Subject: Tender enquiry, robot for collecting dog waste

Dear design office,

We buy for a group of town parks departments. Drones with thermal cameras already find dog droppings on our lawns and paths, and send their positions by 868 MHz radio. We now need a small ground robot that drives to each one, picks it up and keeps it until a warden empties the machine. The towns would take about 300 a year.

A dropping weighs about 100 g and lies up to 35 mm high. Grass and gravel can bring one lift to 0.57 kg. The robot should hold five droppings between emptyings. It works on paved paths and mown grass, on slopes up to 10°, and should cross a 100 m lawn within five minutes. We need 90 minutes of work per charge. It must charge without anyone plugging it in; we'll build the charging bays to suit your robot.

The bays are 460 mm wide, 460 mm deep and 240 mm high inside. Wardens lift the robot in and out of vans, so it may weigh 7 kg at most, empty. It stays outdoors in rain and dust, and we ask for IP54.

It will work among children and dogs. It must stop when it runs into someone, and any passer-by must be able to stop it by hand. After such a stop it may not start again until our operator allows it. It must not drive off kerbs or steps.

Wardens should empty it without tools. Our depots do the repairs, so soiled and worn parts must come out with ordinary hand tools.

Bids are scored on purchase price and upkeep together. We expect a mid-priced machine: neither a toy nor a showpiece.

Kind regards,
Parks Procurement

## Design

**What the brief fixes**

With five droppings aboard, the robot weighs about 6.8 kg, or 67 N. A 10° slope pulls back with 67 × sin 10° = 12 N. Crossing the lawn in time takes 0.33 m/s. A dropping 35 mm high must pass under the front untouched, so the front edge stands 40 mm off the ground.

**Getting the waste off the ground**

| Option | Sized for this job | Result |
|---|---|---|
| Suction | A 100 g lump, about 58 mm across, needs some 35 m/s of air. In a 70 mm duct that is 0.6 × 35³ × 0.00385 = 99 W in the air alone | Too much for a small battery, and it blows a foul mist |
| Belt | Up to a 94 mm sill at 35° it is 94 / sin 35° = 164 mm long, so over 330 mm of loop gets soiled | Fits, but is hard to wash |
| Pan and sweeping roller | A floor of about 120 × 60 mm and one roller get soiled | Chosen |

A scoop at the nose would be simpler, but it would break the contact bumper just where the robot meets people. The pickup therefore works through the floor. The pan comes down short of the dropping and the robot creeps forward. The roller comes down beyond the dropping and sweeps it onto the pan. After the roller has parked, the pan swings up and over, and empties into a drawer behind.

This swing sets the robot's height. The pan's ski tips turn on a 112 mm radius, and the liner's roof is struck at 114 mm about the same pivot, 81 mm above the ground. The roof's outside reaches 81 + 114 + 2.5 = 197.5 mm. With lid and button the total is 214 mm.

**Wheels round a drawer**

Four driven wheels would scrub the turf when turning. Two more drive units at about 0.56 kg each, less two castors, would take 6.3 kg past the 7 kg limit. Two driven 120 mm wheels and two castors do the job. The castors stand at x = ±111 mm, because the drawer leaves through the middle of the rear.

The pan's lip meets the ground close to the axle, so pitching hardly moves it. The pan also has 8° of lost motion in its gear, about 5 mm of ground each way.

The weight lies an estimated 27 mm behind the axle. A 4 mm steel keel plate, about 0.55 kg, helps to keep it there; without it the figure would be about 16 mm. Two guard wheels 70 mm ahead of the axle run 7 mm off the ground and catch the nose at about 6° of pitch.

Each gearcase is also the swing arm, and drops its wheel 65 × sin 18° = 20 mm into a hollow. The body stands on a lug of the gearcase above the axle, so its height is fixed. The spring gives 26 N × 40 / 65 = 16 N at the tyre. That is less than the 19 N or so of body weight on each arm, so on level ground it doesn't lift the body off its pad.

**What each axis needs and gets**

| Axis | Need | Available |
|---|---|---|
| Each wheel | 12 N × 0.06 m / 2 = 0.36 N m on the slope; with about 7 N of rolling drag on grass, 0.57 N m | 13 mN m × 99.3 × 0.8 = 1.0 N m |
| Pan lift | 0.57 kg at 75 mm plus the pan: 0.54 N m | 1.2 N m servo × 34/20, less losses: 1.9 N m |
| Roller arm | Dragging the waste, 5.6 N × 129 mm, plus its own weight just past plumb: 0.78 N m | 1.9 N m |
| Roller | 0.57 kg dragged at full friction: 5.6 N × 32 mm = 0.18 N m | 0.3 N m |

The motor's 6400 rpm through 99.3:1 gives 64 rpm, or 0.40 m/s. If one wheel carries the whole robot, its outer bearing takes 67 × 20 / 13 = 103 N, little for a 608. The lift gear's teeth carry 1.9 / 0.0255 = 75 N, about 13 MPa in acetal at module 1.5 and 10 mm width.

**A clean side and a dirty side**

A polypropylene liner separates the pickup and drawer from the electronics. The servos sit outside it and drive through sealed pivots. Foam seals the joints of lid, drum and liner. Cables cross above the dirty bay, and those to the rear run through forks on the wheel wells. The roller's two wires leave through its hollow arm pivot.

**Stopping among people**

The front shell is the bumper. It covers the front half and slides back 4 mm against two springs and three switches. Two radars look ahead through the plastic, and four sensors watch for edges. The red top button cuts the motor rail by a relay, and a second relay shorts the wheel motors to brake them. The controller then waits to be re-armed by radio. Green would read as start to a passer-by, so the button is red and its ring yellow, as ISO 13850 asks of an emergency stop.

**Materials and processes at 300 a year**

| Pieces | Material | Process |
|---|---|---|
| Drum, lid, front shell, trim | ASA | injection moulding |
| Chassis | PC-ABS | injection moulding |
| Liner, drawer | PP | injection moulding |
| Gearcases, covers, wheel hubs | PA6-GF30 | injection moulding; bearing seats bored |
| Gear clusters | PA6, acetal | injection moulding |
| Arms, forks, carriers, brackets | PA12 | powder sintering |
| Pan, keel plate, battery strap | 304 stainless | laser cutting; pan and strap bent |
| Axles, pins, pivot stubs | 303 stainless | turning |
| Roller tube and end stubs | 6061 aluminium | turning |
| Wheel gears; pinions; lift gears | C45; brass; acetal | turning and hobbing |
| Roller core; hub | acetal; brass | turning; hub broached |
| Tyres; roller sleeve | EPDM; silicone | rubber moulding |

The large shells need smooth, tight walls, so they justify moulds. They get 2 to 3 mm walls and draft, and edges where mould halves shut on each other lean 3.5°. Small brackets with holes in several directions are sintered, which needs no tools.

Motors, servos, bearings, shaft seals, switches, sensors, camera, computer, receiver and radio are bought. So is the 11.1 V, 8 Ah battery: 88.8 Wh × 0.8 / 35 W = 2.0 h, before the motor brakes take their share. Two rear contacts charge it in the bay.

**Building and repairing it**

1. Wheel cartridges, castors and bumper blocks go on the chassis.
2. The liner follows, complete with pickup, servos, board and battery.
3. The drum is lowered over them, and the front shell hooked on.
4. All leads are plugged in through the open top. The lid drops on, turns 5° and is locked by one screw.

A wheel cartridge comes out downward on three screws, once its lead is unplugged under the lid. Four screws free the pan from its pivots.

**Check against the brief**

The model below doesn't yet have the pressure-sensitive edges, the motor brakes, the reverse speed limit and the way to spread the drawer's heap called for here. All four must be worked out before its release.

| Target | Verdict |
|---|---|
| 460 × 460 × 240 mm | Met without the pressure-sensitive edges: 403 × 410 × 214 mm over dome, latch and button. The edges must fit into the 57 mm left across and 50 mm lengthwise, with play for driving in; to be checked |
| 7 kg | About 6.3 kg by estimate, before the pressure-sensitive edges and the motor brakes. Together these may add 0.7 kg at most; to be weighed |
| Driving to a sent position | Radio, satellite receiver and camera provided; centring the dropping on the 120 mm pan to be tested |
| 35 mm high dropping | 40 mm clearance; pickup on turf to be tested |
| 0.57 kg lift | Met on torque: 0.54 of 1.9 N m |
| Five droppings | Missed when gravel comes along: five droppings take 0.5 litre of the estimated heap of 0.55 litre, and the 0.47 kg of gravel in one heaviest lift adds about 0.3 litre. The drawer needs a way to spread the heap; to be tested |
| 100 m in five minutes | About 250 s at the rated 0.40 m/s; on grass to be tested |
| 10° slope | Met on torque: 0.57 of 1.0 N m; grip on wet grass to be tested |
| 90 minutes | Met on capacity without the motor brakes: 11.1 V × 8 Ah × 0.8 / 1.5 h = 47 W, against an estimated mean 35 W. The other 12 W are for the two coils of the motor brakes; a 6 Ah battery would give 35.5 W and leave them only 0.5 W. Brakes that manage on 12 W have to be found. To be tested |
| Charging without a plug | Contacts provided; docking to be tested |
| IP54 | To be tested |
| Stop on contact | Missed in reverse and for blows from the side: the rear has no contact switch, and the shell slides only fore and aft. Pressure-sensitive edges on the shell's flanks and across the whole rear must stop the wheels at a touch; how the edges pass the drawer and the charging contacts has to be worked out. The controller must also hold reverse to a crawl of 0.1 m/s, since no radar looks back; that limit isn't in the model yet. Front to be tested |
| Stop by hand, held until re-armed | Button and relays provided; the wait for re-arming, after a contact too, is to be tested. Standing still on a slope is missed, since shorted motors brake but don't lock. Each motor needs a spring-applied brake, released by the motor rail, that holds well over 0.36 N m / 99.3 = 3.6 mN m at its shaft; room for it has to be found |
| Kerbs and steps | Not shown: the front sensors look down 77 mm ahead of the axle. The stopping length from 0.40 m/s, also downhill, must be worked out against that, then tested |
| Emptying without tools | Met: turn the latch, pull the drawer |
| Repair with hand tools | Met for pan and wheels. Roller to be tested: a crimped plug can't pass the pivot's 3.2 mm bore, so its wires end in a plug-in screw terminal on the board. Once freed there, the bare wires must pull through bore and seal |
| Mid price | Not costed; purchase price and upkeep must both be reckoned before a bid |

The weak spots follow from these choices. Stopping from 0.4 m/s takes more than the bumper's 4 mm, so the radars must slow the robot first, to a speed yet to be settled. The guard wheels, 7 mm up, will brush through grass. The ski tips clear the roof by under 2 mm. Tolerances, a bent tip or clinging gravel may use that up; this needs a sum, and a higher roof if it fails. Waste heaps up under the pan long before the drawer is full. Twenty-two moulds, two of them for rubber, are a heavy outlay for 300 robots a year.

design.py (build123d, millimetres) builds the pieces and their assembly, and ends with product, the parts list, where each made piece names the folder of its shop programs. Its other words: bodies: what moves as one, the first standing still; joins: how the copies of a body hold; joints: a tree, each at 0 in the pose drawn; stops: copies that meet at the end of a range; couples: gears, screws, belts and cables; followers: pushed along until they touch; rolls: how it runs on the floor; springs: their two ends; cables: drawn only; order: each copy with the way it comes from, and how far; show: about six seconds of the product at work; along: threaded on before the wire is fixed; bends: pressed aside as the other moves; carries: the load of its use; yearly: how many are made in a year; spec: the ratings, loads, sizes and flows of such a product; drives: what moves each axis; tools: tool points with their payload. Part 1 of 4:

FILE: design.py
"""Patroldog: a round ground robot that drives over dog waste, sweeps it onto a pan and tips it into a drawer.

The front is -y and the robot's left is +x. Body pieces stand on the drum's axis, with their heights taken from the ground.
An azimuth runs from the front toward +x.
"""
from math import acos, atan2, cos, degrees, hypot, pi, radians, sin, sqrt, tan

from build123d import *


# ---------------------------------------------------------------- moulding and fastening
WALL = 2.5
DEEP_DRAFT, DRAFT = 0.6, 1.0
LEAN, SLOPE = tan(radians(DEEP_DRAFT)), tan(radians(DRAFT))
SHUT_OFF = 3.5  # the lean of an edge along which a mould's halves meet
CORNER_R, THIN_CORNER_R = 1.3, 1  # inside corners have half a wall of radius
BOSS_D, PILOT_D, SCREW_HOLE, SCREW_L = 6.5, 2.3, 3.3, 9.5  # 2.9 thread-forming screws
SMALL_BOSS_D, SMALL_PILOT_D = 5, 1.7  # 2.2 thread-forming screws
CLIP_T, CLIP_GROOVE_W = 0.7, 0.8  # DIN 6799 clips
SIDES = (1, -1)

# ---------------------------------------------------------------- drum, lid and trim
TOP = 210
DRUM_R, DRUM_TOP = 184, 197
FLOOR_Z, FLOOR_TOP = 44, 47
FLANGE_R = 168  # bore of the drum's top flange
LID_T, LID_EDGE_R = 3, 4
SEAL_T, SEAL_GAP, SEAL_R = 2, 1.4, (180.5, 183.7)
GASKET_T, GASKET_GAP, GASKET_W, GASKET_LAND, DISC_SEAL_R, LID_RIBS = 1.5, 1, 2.5, 0.8, (85.6, 88.8), 12
LID_SCREW_R, LID_SCREW_AT, LID_TWIST, PENNY_WASHER = 164.5, (10, 70, 130, 190, 250, 310), 5, (3.2, 12, 1)  # the lid's bayonet
LOCK_AT, LOCK_Z, LOCK_L, LOCK_RIB_R = 160, 190, 22, 175  # the screw that keeps the lid from turning
RECESS_R, RECESS_Z = 101, 207.5
DISC_R, DISC_TOP = 90, 210.5
DISC_SCREW_R, DISC_BOSS_Z, DISC_PAD_T = 80, 201, 2
RING_D, RING_TOP, BUTTON_D = 68, 214, 38
BUTTON_WAY_D, RING_SCREW_X, RING_BOSS_Z, RING_SEAL_R = 45, 28, 205, (20.1, 32.7)
BUTTON_TRAVEL, BUTTON_FOOT_Z, HOLDER_Z, HOLDER_T = 2.5, 209, 196, 3
ARC_R, ARC_W, ARC_HALF, ARC_T, ARC_SUNK = 139, 24, 85, 2, 1
GATE_RELIEF = (8, 3, 0.6)  # room in the lid for the vestige of the arc's gate
DOOR_MOUTH, DOOR_SPLAY = (SHUT_OFF, 0.3), 1.5  # the doorway's bevel: its outer edge's lean, its width at the head, and its depth at the foot
DRUM_SCREW_AT, DRUM_SCREW_Z = (32, 52, 112, 150, -32, -52, -112, -150), 54
CONTACT_AT, CONTACT_Z, CONTACT_SEAL_GAP = (145, -145), 140, 0.8
MAIN_SWITCH_AT, MAIN_SWITCH_Z, MAIN_SWITCH_D = -128, 165, 16
LATCH_Z, LATCH_D, LATCH_L, LATCH_T, LATCH_R, LATCH_GAP = 141, 8, 30, 6, 9, 1.6
GROMMET_D, GROMMET_AT, GROMMET_Z, SHELL_CABLE, WHEEL_CABLE = 20, (45, -45, 33), 106, 2.2, 3.5  # the holes pass a USB-A or a six-way XH plug

# ---------------------------------------------------------------- front shell (the bumper)
SHELL_R, SHELL_Z, SHELL_TOP, SHELL_T, SHELL_EDGE_R = 200, 40, 209, 3, 4
SHELL_END_Y = 3
RIM_R, RIM_Y, RIM_T, RIM_Z = 185, -3.5, 2, 201.3  # the shell's inner rim, set forward by its travel
BUMPER_TRAVEL = 4
HOOK_AT, HOOK_W, HOOK_SCREW_Z = (35, -35), 20, (181, 190)
TOP_SWITCH_Z, PLUNGER_OUT = 180, 7  # the bumper's third switch, whose plunger also returns the shell's top
GROOVE_Z, GROOVE_W, GROOVE_DEEP, GROOVE_X = 203, 2.6, 1.3, 190
LIP_HALF, LIP_TOP, LIP_SEAM = 71, 46.4, 1
LIP_IN_R, LIP_SHELF_Z, LIP_LAP_Z, LIP_SCREW_R = 190.5, 43.4, 55, 194
GRILLE_AT, GRILLE_Z, GRILLE_D, GRILLE_RINGS, GRILLE_FIRST = 72, 122, 58, 9, 8
GRILLE_HOLE = 1.3
DOME_Z, DOME_D, DOME_H, DOME_SKIRT = 106, 78, 13.5, 1
BEZEL_SEAT_D, BEZEL_D, BEZEL_T, LENS_D = 27.8, 25.4, 2.5, 8
DOME_SCREW_R, DOME_SCREW_AT, DOME_HOLE_D, DOME_SCREW_SEAT, CAMERA_CUP_D = 27, (90, 210, 330), 42, -7, 64
CAMERA_BACK, CAMERA_SEAT, CAMERA_SCREW_Y = -8, -4.5, 9  # the first two along the lens axis from the shell's face
SPEAKER_D, SPEAKER_R = 50, 190.5
SLIDER_X, SLIDER_SCREW_DX, SLIDER_T = 95, 9, 3
POST_W, POST_Y, POST_TOP = 12, (-139, -129), 70
BLOCK_Y, BLOCK_SCREW_DX, BUMPER_SPRING_Z, BUMPER_SWITCH_Z = (-122, -107), 10.5, 53, 65
BUMPER_SPRING = dict(wire=0.7, outer=8, active_coils=8, free_length=28, fitted_length=20)
BUTTON_SPRING = dict(wire=1.4, outer=22, active_coils=3, free_length=20, fitted_length=12.5)

# ---------------------------------------------------------------- wheel cartridges; (u, v) is rearward and upward from the axle
WHEEL_D, WHEEL_W, WHEEL_X, AXLE_Y = 120, 35, 122.5, -20
AXLE_Z = WHEEL_D / 2
HUB_D, HUB_WEB_Z, TREAD_LUGS, TREAD_DEEP, TYRE_KEYS, TYRE_STRETCH = 104, 24.5, 18, 3.5, 6, 1.2
SWING_L, SWING = 65, 18  # pivot to axle, and degrees that a wheel drops into a hollow: 20 mm of travel
CASE_X, CASE_DEEP, CASE_H, COVER_T = 101, 16.5, 19.5, 2.5
SUNK_HEAD_D, SUNK_HEAD_H, SUNK_SEAT_D = 5.5, 1.7, 5.7  # ISO 7050 heads lie flush in the gear cover, which swings close by the well's wall
SWING_W, SWING_R, SWING_PIN_D = 16, 8, 6
STAGES = ((1, 12, 52), (1, 12, 50), (0.8, 10, 55))  # module, pinion, wheel, from the axle to the motor: 99.3 to 1
STAGE_WAYS, SHIFT = (85, 70, 45), 0.35
GEAR_PIN_D, GEAR_PIN_L, GEAR_PIN_Z, WHEEL_GEAR_HUB, PINION_BORE, PINION_TIP = (4, 3), (24, 22), -1.7, 12, 2.25, 9.9
WHEEL_GEAR_Z, SECOND_GEAR_Z, FIRST_GEAR_Z, PINION_Z = (8.5, 15.3), (1.5, 7.5, 15.5), (1, 8.5, 13.5), (8, 14)  # tooth faces
BEARING_D, BEARING_W, BEARING_GAP, AXLE_D, AXLE_FLAT = 22, 7, 6, 8, 2.5  # 608-2RS
NOSE_H, HUB_Z = 43.5, (44, 54)  # the bearing housing's end and the wheel's seat
MOTOR_D, MOTOR_L, MOTOR_BOSS_D, MOTOR_SCREW_R, MOTOR_SHAFT_D = 27.7, 46, 10, 8, 2.3  # RS-385 frame
SPRING_U, SPRING_V, STOP_U, PAD_T, LUG_W = 38.5, 40, 45, 3, 11
WHEEL_SPRING = dict(wire=1.2, outer=14, active_coils=8, free_length=54, fitted_length=30)  # it gives a dropped tyre its grip, and doesn't lift the body off its pad
CARRIER_SCREWS, CARRIER_T, CHEEK_T = ((86.5, 14), (84, 52), (140, 56)), 6, 4
WELL_PLAN = ((94.3, -62), (118, -62), (118, -86), (195, -86), (195, 47), (127, 47), (127, 56.5), (94.3, 56.5))
WELL_TOP, WELL_SLANT, WELL_GROMMET = 166, ((-86, 100), (-40, 166)), (165, -5)
FORK_X, FORK_Y, FORK_SLOT, FORK_PRONG, FORK_Z = 96.7, (-8, 40), 4.4, 1.3, (172, 188)  # the harness's forks on the wells

# ---------------------------------------------------------------- castors, one each side of the drawer, and a guard wheel ahead of each drive
CASTOR_X, CASTOR_Y, CASTOR_D, CASTOR_W, TRAIL, CASTOR_PIN_D = 111, 96, 50, 16, 12, 5
CASTOR_WELL_R, CROWN_Z, CASTOR_ROOF, CASTOR_BOSS_TOP, FORK_W = 31.5, 51.5, 66, 80, 24
GUARD_X, GUARD_Y, GUARD_D, GUARD_CLEAR, GUARD_SCREW_DX = 95, -90, 35, 7, 12.5  # they catch the nose at 6 degrees of pitch

# ---------------------------------------------------------------- pickup
BAY_HALF, BAY_R, BAY_ROOF, FRONT_ROOF = 71.7, 176.5, 121.5, 144  # the liner's inside
HOOD_R, HOOD_END = 114, 60  # the roof over the tipping pan, and the angle at which it drops to the drawer's tunnel
DECK_Z, FRONT_DECK_Z = BAY_ROOF + WALL, FRONT_ROOF + WALL
SEAT_Z = FRONT_DECK_Z + 7.5  # top of the board's bosses
LINER_SCREW_X, LINER_SCREW_Y = 80, (-140, -68, 128)
SHAFT_D, JOURNAL_D, BUSH_D, BUSH_L, BUSH_FLANGE, BUSH_X, STUB_SEAL_W = 8, 7.96, 12, 6, (16, 2), 80.5, 3  # flanged bushing 8 x 12 x 8 and lip seal 8 x 12 x 3
STUB_X, STUB_HEAD_D, STUB_FLATS, STUB_SCREW_R, END_PLAY = (65.5, 70), 26, 12, 8.5, 0.2  # the heads that pan and arm are screwed to
PAN_Y, PAN_Z, PAN_W, PAN_T, PAN_BEND_R = 50, 81, 120, 1.5, 1.5
PAN_DROP, PAN_LIP, PAN_BACK, PAN_BACK_TOP = 75.5, 80, 16.5, 38  # below and ahead of the pivot
PAN_SIDE_END, PAN_SIDE_H, PAN_FLARE, PAN_FLARE_Y, PAN_FLARE_Z = 62, 10, 30, (-46, -15), -52  # the sides flare out to pass the drawer's nose
COMB_SLOTS, COMB_PITCH, COMB_W, COMB_L, SKI_L, SKI_RISE = 13, 8.3, 3, 14, 8, 40
PAN_DOWN, PAN_STOWED, PAN_TIPPED, PAN_FLOAT = 4, -52, -155, 8  # the floor's fall toward the lip, and the lost motion in its gear
ARM_Y, ARM_Z, ARM_L, ARM_PARKED, ARM_PAST, ARM_X = -48, 129, 97, 57, 8, (62, 68.5)  # parked ahead of plumb, and its stroke ends behind it
ARM_END_R, BAR_AT, BAR_SIZE, BAR_SUNK, BAR_SCREW_DZ = 14, (-11, -48), (11, 20), 2, 5
WIRE_WAY, WIRE_BORE, WIRE_SEAL, ROLLER_WIRE, WIRE_PITCH = 2.5, 3.2, (5, 3), 1.3, 1.7
ROLLER_D, ROLLER_L, SLEEVE_L, PADDLES, SLEEVE_STRETCH = 64, 112, 101, 6, 0.6
CORE_D, CORE_BORE, CORE_WEB, ROLLER_HUB_D, ROLLER_BEARING = 36, 28.5, (-27, -17.5), 14, (17, 30, 7)  # 6903-2RS
TUBE_D, TUBE_BORE, TENON_X, TENON_FLATS = 27.6, 25.2, (56.5, 61), 12
GEARMOTOR_D, GEARMOTOR_L, GEARMOTOR_X, GEARMOTOR_SCREW_R = 25, 52, -12.5, 8.5  # 25D gearmotor
LIFT_STAGE, LIFT_GEAR_X, LIFT_GEAR_W, LIFT_PIN_X, LIFT_HUB_X, CROSS_PIN = (1.5, 20, 34), 76, 10, 88, 91, (3, 20)
SERVO_RISE, SERVO_H, SERVO_HOLES, HORN_R, PINION_WEB = 40, 17, ((-14, -5), (-14, 5), (34, -5), (34, 5)), 7, 3  # 40 x 20 standard servo, 25T disc horn
MOUNT_FEET, MOUNT_SEAT, MOUNT_HEAD, MOUNT_T = ((4, -23), (37, -23)), 81, 86, 7  # from the servo's axis
MOUNT_SLOT = 0.5  # the far foot's room each way
BIN_HALF, BIN_Y, BIN_Z, BIN_TOP, BIN_SILL, BIN_T, BIN_R = 70.3, 53, 39, 120.5, 94, 2, 185
NOSE_HALF, NOSE_Y, NOSE_KNEE_Z, NOSE_ROOT_Y = 61.5, 13, 68, 77  # the drawer's nose reaches between the pan's sides
GRIP_W, GRIP_Y, BIN_MAGNET, BIN_MAGNET_SEAT, KEEL_Z = 56, 166, (17, 177), 116.5, 36
PLATE_HALF, PLATE_Y, PLATE_R, PLATE_T, PLATE_SCREWS, PLATE_EAR_R, PLATE_HOLE = 70, 58, 182, 4, ((78.5, 67), (78.5, 158)), 6, 3.4

# ---------------------------------------------------------------- electrics
BATTERY, BATTERY_Y, STRAP_W, STRAP_Z, STRAP_SCREW_DY, STRAP_PAD, STRAP_HOLE = (138, 36, 59), 146, 20, 134, 28, (3, 2), 3.6
BOARD_AT, BOARD_X, BOARD_Y, BOARD_T = (38, -168), (-105, 27), (34, 112), 1.6
BOARD_SCREWS = tuple((x, y) for x in (-100.5, 22.5) for y in (38.5, 107.5))
HAT_AT, HAT_HOLES, HAT_Z = (131, 3), (49, 58), 174  # Raspberry Pi hole pattern on both wheel wells
RADIO_AT, RADIO_SCREW_DX, ANTENNA_Y = (0, -148), 15, -50
EDGE_SENSORS, EDGE_SENSOR, EDGE_LUG, EDGE_SEAT = ((139, -97, -1), (84, 141, 1)), (10, 14, 14), 10, 53  # x, y and the lug's side; the front ones lie in the tyres' tracks
RANGE_AT, RANGE_Z, RANGE_SCREW_DZ, SWITCH_D = (18, -18), 172, 9, 8  # the radars look through drum and shell
REED_LUG, REED_OFFSET, SMALL_SEAT = -15.5, 8, 5  # a reed is blind at its middle


# ---------------------------------------------------------------- sizes that follow
def drum_r(z):
    return DRUM_R + (DRUM_TOP - z) * LEAN


def shell_r(z):
    return SHELL_R + (SHELL_TOP - SHELL_EDGE_R - z) * LEAN


def chassis_r(z):
    return drum_r(z) - WALL - 0.3


def bay_half(z):
    return BAY_HALF - (z - FLOOR_TOP) * LEAN


def polar(r, angle, about=(0, 0)):
    return about[0] + r * cos(radians(angle)), about[1] + r * sin(radians(angle))


def around(r, azimuth):
    return polar(r, azimuth - 90)


def centres(stage):
    return stage[0] * (stage[1] + stage[2]) / 2


def meshed(turn, teeth, way, others):
    """The angle of a gear of `others` teeth that lies toward `way` from a gear turned by `turn`."""
    return way + 180 - (180 - (way - turn) * teeth) / others


GEAR_AT, GEAR_TURN = [(0, 0)], [0]  # axle, second cluster, first cluster, motor
for stage, heading in zip(STAGES, STAGE_WAYS):
    GEAR_AT.append(polar(centres(stage), heading, GEAR_AT[-1]))
    GEAR_TURN.append(meshed(GEAR_TURN[-1], stage[2], heading, stage[1]))
GEAR_ROOM = [m * (z / 2 + 1) + 1 for m, _, z in STAGES] + [15.5]
MOTOR_TURN = STAGE_WAYS[2] + 90
COVER_SCREWS = [polar(GEAR_ROOM[k] + WALL + 2.2, way, GEAR_AT[k]) for k, way in ((0, 215), (0, 315), (1, 150), (3, 75))]
PIVOT_AT = ((PAN_Y, PAN_Z), (ARM_Y, ARM_Z))  # the pan is driven from the left, and the arm from the right
SERVO_WAYS = (SERVO_RISE, 180 - SERVO_RISE)
SERVO_AT = [polar(centres(LIFT_STAGE), heading, pivot) for heading, pivot in zip(SERVO_WAYS, PIVOT_AT)]
SERVO_X = LIFT_GEAR_X + LIFT_GEAR_W + SERVO_H
BOARD_BOSSES = [(BOARD_AT[0] + x, BOARD_AT[1] + y) for x, y in BOARD_SCREWS]
HAT_SCREWS = [(HAT_AT[0] + i * HAT_HOLES[0] / 2, HAT_AT[1] + j * HAT_HOLES[1] / 2) for i in SIDES for j in SIDES]
SLIDER_SCREWS = [(x, -sqrt(LIP_SCREW_R ** 2 - x ** 2)) for x in (SLIDER_X - SLIDER_SCREW_DX, SLIDER_X + SLIDER_SCREW_DX)]
GRILLE = [(0, 0)] + [polar(k * GRILLE_D / 2 / GRILLE_RINGS, 360 * n / (k * GRILLE_FIRST)) for k in range(1, GRILLE_RINGS + 1) for n in range(k * GRILLE_FIRST)]
LID_UNDER, RECESS_UNDER, SKIRT_Z, FLANGE_UNDER = TOP - LID_T, RECESS_Z - LID_T, DRUM_TOP + SEAL_GAP, DRUM_TOP - WALL
SHELL_UNDER = SHELL_TOP - SHELL_T
BUSH_END, PAN_END = BUSH_X + BUSH_FLANGE[1], PAN_DOWN + PAN_FLOAT / 2


# ---------------------------------------------------------------- places
def radial(azimuth, r, z):
    """On the drum's side: z points outward, y up."""
    return Plane((*around(r, azimuth), z), x_dir=(*polar(1, azimuth), 0), z_dir=(*around(1, azimuth), 0)).location


def axial(side, x, y, z, turn=0):
    """On a cross axis: z points to that side, x is turned from the rear upward."""
    return Plane((side * x, y, z), x_dir=(0, *polar(1, turn)), z_dir=(side, 0, 0)).location


def in_case(side, uv, z, turn=0):
    return axial(side, CASE_X + z, AXLE_Y + uv[0], AXLE_Z + uv[1], turn)


def spot(place, *point):
    return tuple(round(v, 3) for v in (place * Pos(*point)).position)


def way(place, *direction):
    return tuple(round(v, 4) for v in (place * Pos(*direction)).position - place.position)


def both(points):
    return [(s * x, y) for s in SIDES for x, y in points]


FLIP = Rot(180, 0, 0)
REARWARD = Rot(-90, 0, 0)
CASE_PLACE = Plane((CASE_X, AXLE_Y, AXLE_Z), x_dir=(0, 1, 0), z_dir=(1, 0, 0)).location
DOME_PLACE = radial(0, shell_r(DOME_Z), DOME_Z)
GRILLE_PLACE = radial(GRILLE_AT, shell_r(GRILLE_Z), GRILLE_Z)
PAN_PLACE = Pos(0, PAN_Y, PAN_Z) * Rot(PAN_STOWED, 0, 0)
ARM_PLACE = Pos(0, ARM_Y, ARM_Z) * Rot(-ARM_PARKED, 0, 0)
ROLLER_PLACE = ARM_PLACE * axial(1, 0, 0, -ARM_L)
MOUNTS = [axial(s, 0, *at, 90 - 90 * s) for s, at in zip(SIDES, SERVO_AT)]
REED_PLACE = Pos(BIN_MAGNET[0] + REED_OFFSET, BIN_MAGNET[1] - 5, DECK_Z)
# Rubber pads. The body stands on the gearcases' lugs, over the axle, so that its height is fixed; a hanging arm lies on the pad in its carrier (in the gearcase's frame).
LUG_V = WELL_TOP - PAD_T - AXLE_Z
DROP_PAD_PLACE = Pos(SWING_L, 0, SWING_W / 2) * Rot(0, 0, SWING) * Pos(STOP_U - SWING_L, -SWING_R - PAD_T, 0) * Rot(90, 0, 0)


# ---------------------------------------------------------------- features
def outline(*points):
    """A closed outline; a third number rounds that corner."""
    with BuildSketch() as sketch:
        Polygon(*[p[:2] for p in points], align=None)
        for x, y, *radius in points:
            if radius:
                fillet(sketch.vertices().sort_by_distance((x, y, 0))[0], radius[0])
    return sketch.sketch


def belt(*circles):
    """The outline that a belt takes from each circle (x, y, r) to the next."""
    with BuildSketch() as sketch:
        for x, y, r in circles:
            with Locations((x, y)):
                Circle(r)
        for a, b in zip(circles, circles[1:]):
            way = degrees(atan2(b[1] - a[1], b[0] - a[0]))
            off = degrees(acos((a[2] - b[2]) / hypot(b[0] - a[0], b[1] - a[1])))
            Polygon(polar(a[2], way - off, a), polar(b[2], way - off, b), polar(b[2], way + off, b), polar(a[2], way + off, a), align=None)
    return sketch.sketch


def turned(*points):
    """The solid of an outline (r, z) revolved about z."""
    with BuildPart() as part:
        revolve(Plane.XZ * outline(*points), Axis.Z)
    return part.part


def rod(d, z0, z1):
    return Solid.make_cylinder(d / 2, abs(z1 - z0), Plane((0, 0, min(z0, z1))))


def ring(bore, outside, z0, z1):
    return turned((bore / 2, z0), (outside / 2, z0), (outside / 2, z1), (bore / 2, z1))


def boss(d, root, tip):
    """A drafted round boss or pocket, d across at its tip."""
    return Solid.make_cone(d / 2 + abs(tip - root) * SLOPE, d / 2, abs(tip - root), Plane((0, 0, root), z_dir=(0, 0, tip - root)))


def barrel(radius, z0, z1, out=0):
    """The cone that a drafted wall follows; radius is a function of the height."""
    return Solid.make_cone(radius(z0) + out, radius(z1) + out, z1 - z0, Plane((0, 0, z0)))


def block(xs, ys, zs):
    return Solid.make_box(*(abs(b - a) for a, b in (xs, ys, zs)), Plane((min(xs), min(ys), min(zs))))


def drafted(sketch, root, tip, angle=DRAFT):
    """The sketch at the height root, drawn to tip and narrowing on the way."""
    with BuildPart() as part:
        for face in sketch.faces():
            extrude(Pos(0, 0, root) * (face if tip > root else -face), abs(tip - root), taper=angle)
    return part.part


def rib(xs, ys, root, tip):
    return drafted(outline((xs[0], ys[0]), (xs[1], ys[0]), (xs[1], ys[1]), (xs[0], ys[1])), root, tip)


def sector(start, end, root, tip, angle=DRAFT, reach=300):
    """A drafted wedge about the drum's axis, from one azimuth to another."""
    return drafted(outline((0, 0), *(around(reach, start + (end - start) * k / 4) for k in range(5))), root, tip, angle)


def corners(body, mouth):
    """The sharp edges of a body, but for those at the height mouth."""
    sharp = []
    for edge in body.edges():
        normals = [face.normal_at(edge @ 0.5) for face in body.faces() if edge in face.edges()]
        if len(normals) == 2 and normals[0].get_angle(normals[1]) > 30 and abs((edge @ 0.5).Z - mouth) > 0.01:
            sharp.append(edge)
    return sharp


def eased(body, mouth, radius=CORNER_R):
    """A pocket or its outside, with every corner rounded; it is open at the height mouth."""
    return body.fillet(radius, corners(body, mouth))


def rooted(body, floor, tip):
    """The body from its floor toward the height tip, with a fillet round its foot."""
    under = floor + (-1 if tip > floor else 1)
    with BuildPart() as part:
        add(body)
        add(block((-250, 250), (-250, 250), (under, tip)), mode=Mode.INTERSECT)
        add(block((-250, 250), (-250, 250), (under, floor)))
        fillet(part.faces().filter_by(Plane.XY).filter_by_position(Axis.Z, floor - 0.01, floor + 0.01)[0].inner_wires().edges(), CORNER_R)
        add(block((-250, 250), (-250, 250), (under, floor)), mode=Mode.SUBTRACT)
    return part.part


def pilot(mouth, end, d=PILOT_D):
    """The hole for a thread-forming screw, with its lead-in."""
    way = 1 if end > mouth else -1
    return turned((0, mouth), (d / 2 + 0.4, mouth), (d / 2, mouth + way * 0.4), (d / 2, end), (0, end))


def lead_in(d, mouth, way, size=0.5):
    return Solid.make_cone(d / 2 + size, d / 2, size, Plane((0, 0, mouth), z_dir=(0, 0, way)))


def sunk_head(rim_d, d=2.9):
    """A 90 degree countersunk head or its seat, from z = 0 down to the shank."""
    return turned((0, 0), (0, -SUNK_HEAD_H), (d / 2, -SUNK_HEAD_H), (rim_d / 2, (rim_d - d) / 2 - SUNK_HEAD_H), (rim_d / 2, 0))


def flatted(d, flat):
    """A D-shaped section with its flat toward +x."""
    with BuildSketch() as sketch:
        Circle(d / 2)
        with Locations((flat + d / 2, 0)):
            Rectangle(d, d, mode=Mode.SUBTRACT)
    return sketch.sketch


BACKLASH = 0.12  # of the module, off each gear's tooth


def teeth(module, count, shift=0):
    """An involute spur gear, 20 degrees, with a tooth on +x."""
    pitch, pressure = module * count / 2, radians(20)
    base, tip, root = pitch * cos(pressure), pitch + module * (1 + shift), pitch - module * (1.25 - shift)
    roll = lambda r: tan(acos(base / r)) - acos(base / r)
    half = lambda r: degrees((pi / 2 + 2 * shift * tan(pressure) - BACKLASH) / count + roll(pitch) - roll(max(r, base)))
    low, step, edges = max(base, root), 360 / count, []
    flank = (low, (low + tip) / 2, tip)
    for k in range(count):
        for s in SIDES:
            edges.append(Edge.make_three_point_arc(*(polar(r, k * step + s * half(r)) for r in flank)))
            if low > root:
                edges.append(Edge.make_line(*(polar(r, k * step + s * half(r)) for r in (root, low))))
        edges.append(Edge.make_three_point_arc(*(polar(tip, k * step + s * half(tip)) for s in (-1, 0, 1))))
        edges.append(Edge.make_three_point_arc(*(polar(root, k * step + a) for a in (half(low), step / 2, step - half(low)))))
    face = Face(Wire.combine(edges)[0])
    return face if face.normal_at().Z > 0 else -face


def coil(spring):
    with BuildPart() as part:
        add(rod(spring["outer"], 0, spring["fitted_length"]))
        add(rod(spring["outer"] - 2 * spring["wire"], 0, spring["fitted_length"]), mode=Mode.SUBTRACT)
    return part.part


def other_hand(piece, plane):
    with BuildPart() as part:
        add(piece)
        mirror(about=plane, mode=Mode.REPLACE)
    return part.part


# ================================================================ the skin
def drum_ports():
    """(azimuth, height, diameter) of the holes that are drilled in the drum's wall."""
    return ([(a, DRUM_SCREW_Z, SCREW_HOLE) for a in DRUM_SCREW_AT] + [(a, z, SCREW_HOLE) for a in HOOK_AT for z in HOOK_SCREW_Z]
            + [(a, RANGE_Z + s * RANGE_SCREW_DZ, SCREW_HOLE) for a in RANGE_AT for s in SIDES] + [(a, CONTACT_Z, 4.5) for a in CONTACT_AT] + [(a, GROMMET_Z, GROMMET_D) for a in GROMMET_AT]
            + [(MAIN_SWITCH_AT, MAIN_SWITCH_Z, MAIN_SWITCH_D), (180, LATCH_Z, LATCH_D + 0.3), (0, TOP_SWITCH_Z, SWITCH_D + 0.2)])


def door_half(z, angle, wider=0):
    return BAY_HALF + 0.6 - (BAY_ROOF - FLOOR_Z) * SLOPE + wider + (BAY_ROOF - z) * tan(radians(angle))


def doorway(angle=DRAFT, wider=0):
    """The drawer's way through the drum's wall, with its sides leaning by that angle."""
    half = door_half(FLOOR_Z, angle, wider)
    return drafted(outline((-half, 100), (half, 100), (half, 230), (-half, 230)), FLOOR_Z, BAY_ROOF, angle)


def door_bevel():
    """It leads the drawer in, and widens toward the foot, so that the doorway's outer edges lean."""
    on_wall = lambda z, x, deep=0: Vector(x, sqrt((drum_r(z) - deep) ** 2 - x ** 2), z)
    head, foot = (on_wall(z, door_half(z, *DOOR_MOUTH)) for z in (BAY_ROOF, FLOOR_TOP))
    face = Plane(foot, z_dir=(on_wall(FLOOR_TOP, door_half(FLOOR_TOP, DRAFT), DOOR_SPLAY) - foot).cross(head - foot))
    with BuildPart() as bevel:
        add(doorway(*DOOR_MOUTH))
        split(bisect_by=face)
        split(bisect_by=Plane.YZ)
        mirror(about=Plane.YZ)
    return bevel.part


def make_drum(drilled=True):
    under, gate = FLANGE_UNDER, PENNY_WASHER[1] / 2 + 0.4
    with BuildPart() as drum:
        add(turned((drum_r(FLOOR_TOP) - WALL, FLOOR_TOP), (drum_r(FLOOR_TOP), FLOOR_TOP), (DRUM_R, DRUM_TOP), (FLANGE_R, DRUM_TOP), (FLANGE_R, under), (drum_r(under) - WALL, under, 1.5)))
        add(doorway(), mode=Mode.SUBTRACT)
        add(door_bevel(), mode=Mode.SUBTRACT)
        for a in LID_SCREW_AT:  # the bayonet: a notch with a ramp for each of the lid's washers, and a stop
            add(Pos(around(LID_SCREW_R, a + LID_TWIST)) * turned((0, under), (gate + 4, under), (gate, under + 0.8), (gate, DRUM_TOP), (0, DRUM_TOP)), mode=Mode.SUBTRACT)
            add(Rot(0, 0, a) * rib((-gate - 0.7, 1.1 - gate), (-FLANGE_R - 4, -FLANGE_R - 0.2), under, under - 2))
        add(Rot(0, 0, LOCK_AT) * rib((-2.8, 2.8), (1.5 - DRUM_R, -LOCK_RIB_R), under, LOCK_Z - 3))
        add(Pos(0, BATTERY_Y + STRAP_SCREW_DY) * rod(8, under, DRUM_TOP), mode=Mode.SUBTRACT)  # the driver's way to the battery strap
        if drilled:
            add([radial(azimuth, drum_r(z), z) * rod(d, -2 * WALL, 1) for azimuth, z, d in drum_ports()], mode=Mode.SUBTRACT)
            add(radial(LOCK_AT, DRUM_R, LOCK_Z) * rod(PILOT_D, LOCK_RIB_R - DRUM_R - 1, 1), mode=Mode.SUBTRACT)
    return drum.part


def smile(width):
    with BuildSketch() as sketch:
        with BuildLine():
            path = CenterArc((0, 0), ARC_R, -90 - ARC_HALF, 2 * ARC_HALF, mode=Mode.PRIVATE)
        SlotArc(path, width)
    return sketch.sketch


def make_lid():
    """It goes on last: its washers drop through the drum's notches, and a short turn draws it down on its seal."""
    pad_z = DISC_BOSS_Z - DISC_PAD_T
    with BuildPart() as lid:
        add(turned((0, RECESS_Z), (RECESS_R - 0.1, RECESS_Z), (RECESS_R, TOP), (DRUM_R - 0.2, TOP, LID_EDGE_R), (DRUM_R, SKIRT_Z), (DRUM_R - LID_T, SKIRT_Z),
                   (DRUM_R - LID_T - 0.2, LID_UNDER, 1), (RECESS_R + 3.5, LID_UNDER), (RECESS_R + 1.5, RECESS_UNDER), (0, RECESS_UNDER)))
        extrude(Pos(0, 0, TOP) * smile(ARC_W + 0.4), -ARC_SUNK, mode=Mode.SUBTRACT)
        with BuildSketch(Plane.XY.offset(TOP - ARC_SUNK)):  # under the arc's gate
            with Locations((0, -ARC_R - ARC_W / 2)):
                RectangleRounded(GATE_RELIEF[0], 2 * GATE_RELIEF[1], 1)
            add(smile(ARC_W + 0.4), mode=Mode.INTERSECT)
        extrude(amount=-GATE_RELIEF[2], mode=Mode.SUBTRACT)
        add(turned((FLANGE_R - 2.6, LID_UNDER), (FLANGE_R - 2.4, FLANGE_UNDER), (FLANGE_R - 1.4, FLANGE_UNDER), (FLANGE_R - 0.95, FLANGE_UNDER + 1), (FLANGE_R - 0.75, LID_UNDER)))  # spigot
        for s in SIDES:  # the fork that the lock screw stands in
            add(Rot(0, 0, LOCK_AT) * rib(sorted((s * 1.5, s * 6)), (1.5 - FLANGE_R, 4 - FLANGE_R), LID_UNDER, LOCK_Z - 3))
        add(ring(2 * DISC_SEAL_R[0] - 0.6, 2 * DISC_SEAL_R[1] + 0.6, RECESS_Z - GASKET_GAP, RECESS_Z), mode=Mode.SUBTRACT)  # the disc seal's groove
        with PolarLocations(0, LID_RIBS, 180 / LID_RIBS):
            add(rib((RECESS_R + 4, FLANGE_R - 1.8), (-0.8, 0.8), LID_UNDER, LID_UNDER - 5))  # ribs
        with Locations(*[around(LID_SCREW_R, a) for a in LID_SCREW_AT]):
            add(boss(BOSS_D - 0.3, LID_UNDER, FLANGE_UNDER))
            add(pilot(FLANGE_UNDER, LID_UNDER - 1), mode=Mode.SUBTRACT)
        with PolarLocations(DISC_SCREW_R, 4):  # sunk seats for the disc's bosses
            add(boss(BOSS_D + 4.4, RECESS_UNDER, pad_z))
            add(boss(BOSS_D + 0.4, RECESS_Z, DISC_BOSS_Z), mode=Mode.SUBTRACT)
            add(rod(SCREW_HOLE, pad_z, DISC_BOSS_Z), mode=Mode.SUBTRACT)
        with BuildSketch(Plane.XY.offset(RECESS_UNDER)):  # the way for the button
            RectangleRounded(RING_D + 6, BUTTON_WAY_D + 6, 16)
        extrude(amount=LID_T, mode=Mode.SUBTRACT)
    return lid.part


def make_shell_hook():
    """Screwed to the drum; the front shell lies on it, and its inner rim slides behind it."""
    r, foot = RIM_R + RIM_T - RIM_Y * cos(radians(HOOK_AT[0])) + 0.5, HOOK_SCREW_Z[0] - 5
    with BuildPart() as hook:
        add(turned((drum_r(foot), foot), (r + 2, foot), (r + 2, SHELL_UNDER - 0.5), (r + 1.5, SHELL_UNDER), (r + 0.5, SHELL_UNDER), (r, SHELL_UNDER - 0.5), (r, RIM_Z - 0.4), (DRUM_R + 1.5, RIM_Z - 0.4),
                   (DRUM_R + 1.5, DRUM_TOP), (DRUM_R, DRUM_TOP)))
        add(block((-HOOK_W / 2, HOOK_W / 2), (-SHELL_R, 0), (0, TOP)), mode=Mode.INTERSECT)
        for z in HOOK_SCREW_Z:
            add(radial(0, drum_r(z), z) * pilot(-0.1, 10), mode=Mode.SUBTRACT)
    return hook.part


def make_lid_seal():
    with BuildPart() as seal:
        with BuildSketch():
            Circle(SEAL_R[1])
            Circle(SEAL_R[0], mode=Mode.SUBTRACT)
        extrude(amount=SEAL_T)
    return seal.part


def make_disc_seal():
    with BuildPart() as seal:
        with BuildSketch():
            Circle(DISC_SEAL_R[1])
            Circle(DISC_SEAL_R[0], mode=Mode.SUBTRACT)
        extrude(amount=GASKET_T)
    return seal.part


def make_arc():
    """The green arc, bonded into a closed pocket of the lid."""
    with BuildPart() as arc:
        extrude(smile(ARC_W), ARC_T)
    return arc.part


def make_top_disc():
    with BuildPart() as disc:
        add(boss(2 * DISC_R, RECESS_Z, DISC_TOP))
        add(rod(BUTTON_WAY_D, RECESS_Z, DISC_TOP), mode=Mode.SUBTRACT)
        with GridLocations(2 * RING_SCREW_X, 1, 2, 1):
            add(rod(BOSS_D + 0.1, RECESS_Z, DISC_TOP), mode=Mode.SUBTRACT)
        with PolarLocations(DISC_SCREW_R, 4):
            add(boss(BOSS_D - 0.3, RECESS_Z, DISC_BOSS_Z))
            add(pilot(DISC_BOSS_Z, DISC_TOP - 1.4), mode=Mode.SUBTRACT)
    return disc.part


def make_button_ring():
    with BuildPart() as part:
        add(turned((BUTTON_D / 2 + 0.1, RING_TOP), (RING_D / 2 - 0.1, RING_TOP, 0.4), (RING_D / 2, DISC_TOP), (BUTTON_D / 2 + 0.2, DISC_TOP)))
        add(ring(2 * RING_SEAL_R[0] - 0.2, 2 * RING_SEAL_R[1] + 0.2, DISC_TOP, DISC_TOP + GASKET_GAP), mode=Mode.SUBTRACT)  # the seal's groove
        with GridLocations(2 * RING_SCREW_X, 1, 2, 1):
            add(boss(BOSS_D - 0.3, DISC_TOP + GASKET_GAP, RING_BOSS_Z))
            add(pilot(RING_BOSS_Z, RING_TOP - 1.5), mode=Mode.SUBTRACT)
    return part.part


def make_button_seal():
    """The disc squeezes its outer part, and the sprung button's flange its inner part."""
    with BuildPart() as seal:
        with BuildSketch():
            Circle(RING_SEAL_R[1])
            Circle(RING_SEAL_R[0], mode=Mode.SUBTRACT)
            with GridLocations(2 * RING_SCREW_X, 1, 2, 1):
                Circle(BOSS_D / 2, mode=Mode.SUBTRACT)
        extrude(amount=GASKET_T)
    return seal.part


def make_button():
    r, flange, under = BUTTON_D / 2 - 0.2, BUTTON_WAY_D / 2 - 0.6, RING_TOP - WALL
    with BuildPart() as button:
        add(turned((0, RING_TOP), (r - 0.1, RING_TOP, 0.5), (r, DISC_TOP), (flange, DISC_TOP), (flange, BUTTON_FOOT_Z), (r - 2, BUTTON_FOOT_Z), (r - 2.1, under), (0, under)))
        add(boss(4, under, BUTTON_FOOT_Z))  # presses the stop switch
    return button.part


def make_button_holder():
    """A closed cup under the button: it clamps the ring to the disc, and carries the stop switch and the spring."""
    seat, deck = RING_TOP - 2.2 - SCREW_L, HOLDER_Z + HOLDER_T
    with BuildPart() as holder:
        extrude(Pos(0, 0, HOLDER_Z) * belt((-RING_SCREW_X, 0, 5.5), (0, 0, BUTTON_WAY_D / 2 + 2.2), (RING_SCREW_X, 0, 5.5)), HOLDER_T)
        add(ring(BUTTON_WAY_D, BUTTON_WAY_D + 4, deck, RECESS_Z))
        add(turned((11.3, deck), (13, deck), (13, deck + 2), (11.8, deck + 2), (11.3, deck + 1.5)))
        with GridLocations(2 * RING_SCREW_X, 1, 2, 1):
            add(rod(10.5, deck, RECESS_Z))
            add(rod(BOSS_D + 0.3, RING_BOSS_Z - 0.1, RECESS_Z), mode=Mode.SUBTRACT)
            add(rod(SCREW_HOLE, seat, RECESS_Z), mode=Mode.SUBTRACT)
            add(rod(6.5, HOLDER_Z, seat), mode=Mode.SUBTRACT)
        with GridLocations(BUTTON_D, 1, 2, 1):
            add(block((-1.5, 1.5), (-4, 4), (deck, BUTTON_FOOT_Z - BUTTON_TRAVEL)))
        add(rod(SWITCH_D + 0.3, HOLDER_Z, deck), mode=Mode.SUBTRACT)
    return holder.part


def shell_end_y(z):
    return SHELL_END_Y + (SHELL_TOP - z) * LEAN


def shell_front(back, top=SHELL_TOP + 1):
    """All that lies ahead of the shell's ends, less back."""
    low = SHELL_Z - 30
    with BuildPart() as part:
        extrude(Plane.YZ * outline((-260, low), (shell_end_y(low) - back, low), (shell_end_y(top) - back, top), (-260, top)), 260, both=True)
    return part.part


def shell_throat(out=0):
    """The room that the shell's inner rim leaves for the drum, or that room grown by out."""
    low, knee = SHELL_Z - 30, SHELL_TOP - 2
    with BuildPart() as part:
        with Locations((0, RIM_Y)):
            add(turned((0, low), (RIM_R + out + (knee - low) * LEAN, low), (RIM_R + out, knee), (0, knee)))
    return part.part


def shell_room():
    with BuildPart() as part:
        add(turned((0, SHELL_Z - 30), (shell_r(SHELL_Z - 30) - SHELL_T, SHELL_Z - 30), (shell_r(SHELL_UNDER) - SHELL_T, SHELL_UNDER, 1.7), (0, SHELL_UNDER)))
        add(shell_front(WALL), mode=Mode.INTERSECT)
        fillet([e for e in corners(part.part, SHELL_Z - 30) if e.bounding_box().min.Y > -1], CORNER_R)
    return part.part


def shell_rim():
    """All that lies within the back of the shell's inner rim; a blend joins that to the top wall."""
    r = RIM_R + RIM_T + 0.06
    low, high = (r, SHELL_UNDER - THIN_CORNER_R), (r + THIN_CORNER_R, SHELL_UNDER)
    with BuildPart() as part:
        with BuildSketch(Plane.XZ):
            with BuildLine():
                Bezier(low, (r, SHELL_UNDER), high)
                Polyline(high, (high[0], SHELL_TOP), (0, SHELL_TOP), (0, RIM_Z), (RIM_R + RIM_T, RIM_Z), low)
            make_face()
        revolve(axis=Axis.Z)
    return part.part


def dome_pins():
    """The camera's window and the dome's screw holes in the shell."""
    return [DOME_PLACE * rod(DOME_HOLE_D, -8, 2)] + [DOME_PLACE * Pos(polar(DOME_SCREW_R, a)) * rod(SCREW_HOLE, -8, 2) for a in DOME_SCREW_AT]


def grille_pins(section):
    """The left grille's holes; they lie along the mould's slide."""
    with BuildPart() as pin:
        extrude(Pos(0, 0, 1.5) * section, -3 * SHELL_T)
    return [axial(1, *spot(GRILLE_PLACE, *at, 0)) * pin.solid() for at in GRILLE]


def lip_notch():
    return sector(-LIP_HALF - 0.1, LIP_HALF + 0.1, SHELL_Z - 1, LIP_TOP, SHUT_OFF)


def switch_rib():
    """The T rib that presses the top switch when the shell is struck high up."""
    face, back = -drum_r(SHELL_UNDER + 1) - PLUNGER_OUT, 1 - shell_r(SHELL_UNDER)
    with BuildPart() as part:
        add(drafted(outline(*[(s * x, y) for s in SIDES for x, y in ((4, face), (4, face - 2.2), (1.1, face - 2.2), (1.1, back))[::s]]), SHELL_UNDER + 1, TOP_SWITCH_Z - 6, DEEP_DRAFT))
        add(rib((-3.5, 3.5), (face - 1, face + 1.5), SHELL_UNDER + 1, RIM_Z + 0.5))
    return part.part


def make_front_shell(grilles=True):
    r, half = shell_r(GROOVE_Z), GROOVE_W / 2
    with BuildSketch() as hole:
        Circle(GRILLE_HOLE / 2)
    with BuildPart() as hollow:
        add(shell_room())
        with Locations((0, RIM_Y)):
            add(shell_rim(), mode=Mode.SUBTRACT)
    with BuildPart() as groove:
        add(turned((r - GROOVE_DEEP, GROOVE_Z - half + 0.7), (r, GROOVE_Z - half), (r + 3, GROOVE_Z - half), (r + 3, GROOVE_Z + half), (r, GROOVE_Z + half), (r - GROOVE_DEEP, GROOVE_Z + half - 0.3)))
        add(block((-GROOVE_X, GROOVE_X), (-260, 0), (0, TOP)), mode=Mode.INTERSECT)
    with BuildPart() as shell:
        add(turned((170, SHELL_Z), (shell_r(SHELL_Z), SHELL_Z), (shell_r(SHELL_TOP), SHELL_TOP, SHELL_EDGE_R), (170, SHELL_TOP)))
        with Locations((0, RIM_Y)):
            add(turned((0, SHELL_Z - 1), (RIM_R + (SHELL_TOP - 1 - SHELL_Z) * LEAN, SHELL_Z - 1), (RIM_R - 2 * LEAN, SHELL_TOP, 2), (RIM_R + 4, SHELL_TOP), (RIM_R + 4, TOP), (0, TOP)), mode=Mode.SUBTRACT)
        add(shell_front(0), mode=Mode.INTERSECT)
        fillet([e for e in shell.edges() if e.bounding_box().min.Y > 0 and e.center().Z > SHELL_Z + 1 and (abs(e.center().X) > RIM_R + 5)], 2)
        add(hollow.part, mode=Mode.SUBTRACT)
        add(groove.part, mode=Mode.SUBTRACT)
        add(lip_notch(), mode=Mode.SUBTRACT)
        add(dome_pins(), mode=Mode.SUBTRACT)
        add(switch_rib())
        if grilles:
            add([hand for pin in grille_pins(hole.sketch) for hand in (pin, pin.mirror(Plane.YZ))], mode=Mode.SUBTRACT)
    return shell.part


def make_bottom_lip():
    """The shell's lower edge: it is bonded into the shell, and takes the sliders' screws."""
    seam = LIP_TOP - LIP_SEAM
    inside = lambda z: shell_r(z) - SHELL_T - 0.05
    with BuildPart() as lip:
        add(turned((shell_r(SHELL_Z) - SHELL_T, SHELL_Z), (shell_r(SHELL_Z) - 0.1, SHELL_Z), (shell_r(seam) - 0.1, seam), (shell_r(seam) - 1.4, seam + 0.2), (shell_r(seam) - 1.5, LIP_TOP),
                   (inside(LIP_TOP), LIP_TOP), (inside(LIP_LAP_Z), LIP_LAP_Z), (inside(LIP_LAP_Z) - 1.7, LIP_LAP_Z), (inside(LIP_TOP) - 2, LIP_TOP, CORNER_R), (LIP_IN_R + 0.1, LIP_TOP),
                   (LIP_IN_R, LIP_SHELF_Z), (shell_r(SHELL_Z) - SHELL_T - 0.1, LIP_SHELF_Z, CORNER_R)))
        add(sector(-LIP_HALF, LIP_HALF, SHELL_Z - 1, LIP_LAP_Z + 1, SHUT_OFF), mode=Mode.INTERSECT)
        with Locations(*both(SLIDER_SCREWS)):
            add(boss(BOSS_D, LIP_TOP, LIP_LAP_Z - 2))
            add(pilot(LIP_SHELF_Z, LIP_LAP_Z - 3.5), mode=Mode.SUBTRACT)
    return lip.part


def dome_cap(inside=0):
    """The dome's spherical face, or a face that far inside it; its skirt runs back into the shell."""
    edge, flat = DOME_D / 2, BEZEL_SEAT_D / 2
    centre = (edge ** 2 + DOME_SKIRT ** 2 - flat ** 2 - DOME_H ** 2) / (2 * (DOME_SKIRT - DOME_H))
    ball = hypot(edge, DOME_SKIRT - centre) - inside
    rise = lambda r: (r, centre + sqrt(ball ** 2 - r ** 2))
    foot = (edge - inside + (0.2 if inside else -0.2), -8)
    with BuildPart() as part:
        with BuildSketch(Plane.XZ):
            with BuildLine():
                ThreePointArc(rise(edge - inside), rise(25), rise(flat))
                Polyline(rise(flat), (0, rise(flat)[1]), (0, -8), foot, rise(edge - inside))
            make_face()
        revolve(axis=Axis.Z)
    return part.part


def make_camera_dome():
    seat = DOME_H - BEZEL_T
    with BuildPart() as room:
        add(dome_cap(WALL))
        add(boss(BEZEL_SEAT_D + 4, DOME_H, seat - 2), mode=Mode.SUBTRACT)
        with Locations(*[polar(DOME_SCREW_R, a) for a in DOME_SCREW_AT]):
            add(boss(BOSS_D - 0.3, DOME_H, -8), mode=Mode.SUBTRACT)
    with BuildPart() as dome:
        add(dome_cap())
        add(room.part, mode=Mode.SUBTRACT)
        add(rod(BEZEL_SEAT_D, seat, DOME_H), mode=Mode.SUBTRACT)
        add(rod(18.2, 0, seat), mode=Mode.SUBTRACT)
        add(DOME_PLACE.inverse() * barrel(shell_r, SHELL_Z, SHELL_TOP), mode=Mode.SUBTRACT)
        with Locations(*[polar(DOME_SCREW_R, a) for a in DOME_SCREW_AT]):
            add(boss(PILOT_D - 0.1, -8, DOME_SCREW_SEAT + 13.6), mode=Mode.SUBTRACT)
    return dome.part


def make_bezel():
    with BuildPart() as bezel:
        add(turned((LENS_D / 2, BEZEL_T), (BEZEL_D / 2 - 0.2, BEZEL_T), (BEZEL_D / 2, BEZEL_T - 0.2), (BEZEL_D / 2, 0), (9, 0), (9, -1.7), (8.7, -2), (7, -2), (7, BEZEL_T - 2),
                   (5.05, BEZEL_T - 2), (5.05, BEZEL_T - 1), (LENS_D / 2, BEZEL_T - 1)))
    return bezel.part

def make_camera_bracket():
    """A cup that holds the camera and bears the dome's three screws. Its rim and the dome's are bedded in sealant on the shell."""
    r, floor = CAMERA_CUP_D / 2, CAMERA_BACK + 2
    with BuildPart() as bracket:
        add(turned((0, CAMERA_BACK), (r, CAMERA_BACK), (r, 0), (r - 1.6, 0), (r - 1.6, floor), (0, floor)))
        add(block((-SHELL_CABLE / 2 - 0.1, SHELL_CABLE / 2 + 0.1), (-r, 3 - r), (floor, 0)), mode=Mode.SUBTRACT)  # the cable lies here, in the rim's sealant
        with Locations(*[polar(DOME_SCREW_R, a) for a in DOME_SCREW_AT]):
            add(rod(9, CAMERA_BACK, 0))
            add(rod(6.2, CAMERA_BACK, DOME_SCREW_SEAT), mode=Mode.SUBTRACT)
            add(rod(SCREW_HOLE, CAMERA_BACK, 0), mode=Mode.SUBTRACT)
        with GridLocations(1, 2 * CAMERA_SCREW_Y, 1, 2):
            add(rod(5, CAMERA_BACK, CAMERA_SEAT))
            add(rod(2.4, CAMERA_BACK, CAMERA_SEAT), mode=Mode.SUBTRACT)
        add(DOME_PLACE.inverse() * barrel(shell_r, SHELL_Z, SHELL_TOP, -SHELL_T), mode=Mode.INTERSECT)
    return bracket.part


def make_speaker_ring():
    """Bonded behind a grille, with a rebate for the speaker's rim."""
    r, grille = SPEAKER_D / 2, GRILLE_D / 2 + 1
    with BuildPart() as part:
        add(turned((r + 0.1, 0), (grille + 3, 0), (grille + 3, 9), (grille, 9), (grille, 3.5), (r - 2, 3.5), (r - 2, 2), (r + 0.1, 2)))
        add(radial(GRILLE_AT, SPEAKER_R, GRILLE_Z).inverse() * barrel(shell_r, GRILLE_Z - 50, GRILLE_Z + 50, -SHELL_T), mode=Mode.INTERSECT)
    return part.part


# ================================================================ chassis, liner and drawer
def wheel_well(out=0):
    """The left wheel's pocket, or the pocket grown by out; its outer wall stands just behind the spigot."""
    (y0, z0), (y1, z1) = WELL_SLANT
    with BuildSketch() as plan:
        add(outline(*[(*p, 4) for p in WELL_PLAN]))
        if out:
            offset(amount=out)
    with BuildSketch() as side:
        add(outline((y0 - 20, 0), (100, 0), (100, z1), (y1, z1, 8), (y0 - 20, z0 - 20 * (z1 - z0) / (y1 - y0))))
        if out:
            offset(amount=out)
    with BuildPart() as well:
        add(drafted(plan.sketch, FLOOR_Z, WELL_TOP + 10, DEEP_DRAFT))
        extrude(Plane.YZ * side.sketch, 220, mode=Mode.INTERSECT)
        add(barrel(chassis_r, KEEL_Z, TOP, out - WALL - 0.1), mode=Mode.INTERSECT)
    return eased(well.solid(), FLOOR_Z, CORNER_R + out)


def castor_well(out=0):
    r = CASTOR_WELL_R + out
    return turned((0, FLOOR_Z), (r, FLOOR_Z), (r - 0.4, CASTOR_ROOF + out, 5 + out), (0, CASTOR_ROOF + out))


def keel(out=0):
    """The trough in which the drawer slides, or the trough grown by out."""
    return eased(rib((-BAY_HALF - out, BAY_HALF + out), (BIN_Y - out, 220), FLOOR_TOP, KEEL_Z + WALL - out), FLOOR_TOP, CORNER_R + out)


def keel_reach():
    """The cone that the trough ends on, under the floor's rim."""
    return barrel(lambda z: drum_r(FLOOR_Z) - 0.6 - (FLOOR_Z - z) * tan(radians(SHUT_OFF)), KEEL_Z, FLOOR_Z)


def gasket_plan(play=0):
    """One loop under the feet of drum and liner, round the electronics' room; the drum stops on a land outside it."""
    with BuildSketch() as plan:
        Circle(drum_r(FLOOR_TOP) - GASKET_LAND + play)
        with BuildSketch(mode=Mode.SUBTRACT):
            Circle(BAY_R - 5 * play)
            add(outline((5 * play - BAY_HALF, -200), (BAY_HALF - 5 * play, -200), (BAY_HALF - 5 * play, 0), (5 * play - BAY_HALF, 0)), mode=Mode.INTERSECT)
            add(outline((5 * play - BAY_HALF, -1), (BAY_HALF - 5 * play, -1), (BAY_HALF - 5 * play, 200), (5 * play - BAY_HALF, 200)))
    with BuildSketch() as bay:
        Circle(BAY_R + GASKET_W + play)
        add(outline((-200, 0), (200, 0), (200, 200), (-200, 200)))
        Rectangle(2 * (BAY_HALF + GASKET_W + play), 500, mode=Mode.INTERSECT)
    with BuildSketch() as room:
        Circle(drum_r(FLOOR_TOP) - GASKET_W - 3 * play)
        add(bay.sketch, mode=Mode.SUBTRACT)
    return plan.sketch - room.sketch


def make_floor_gasket():
    with BuildPart() as gasket:
        extrude(gasket_plan(), GASKET_T)
    return gasket.part
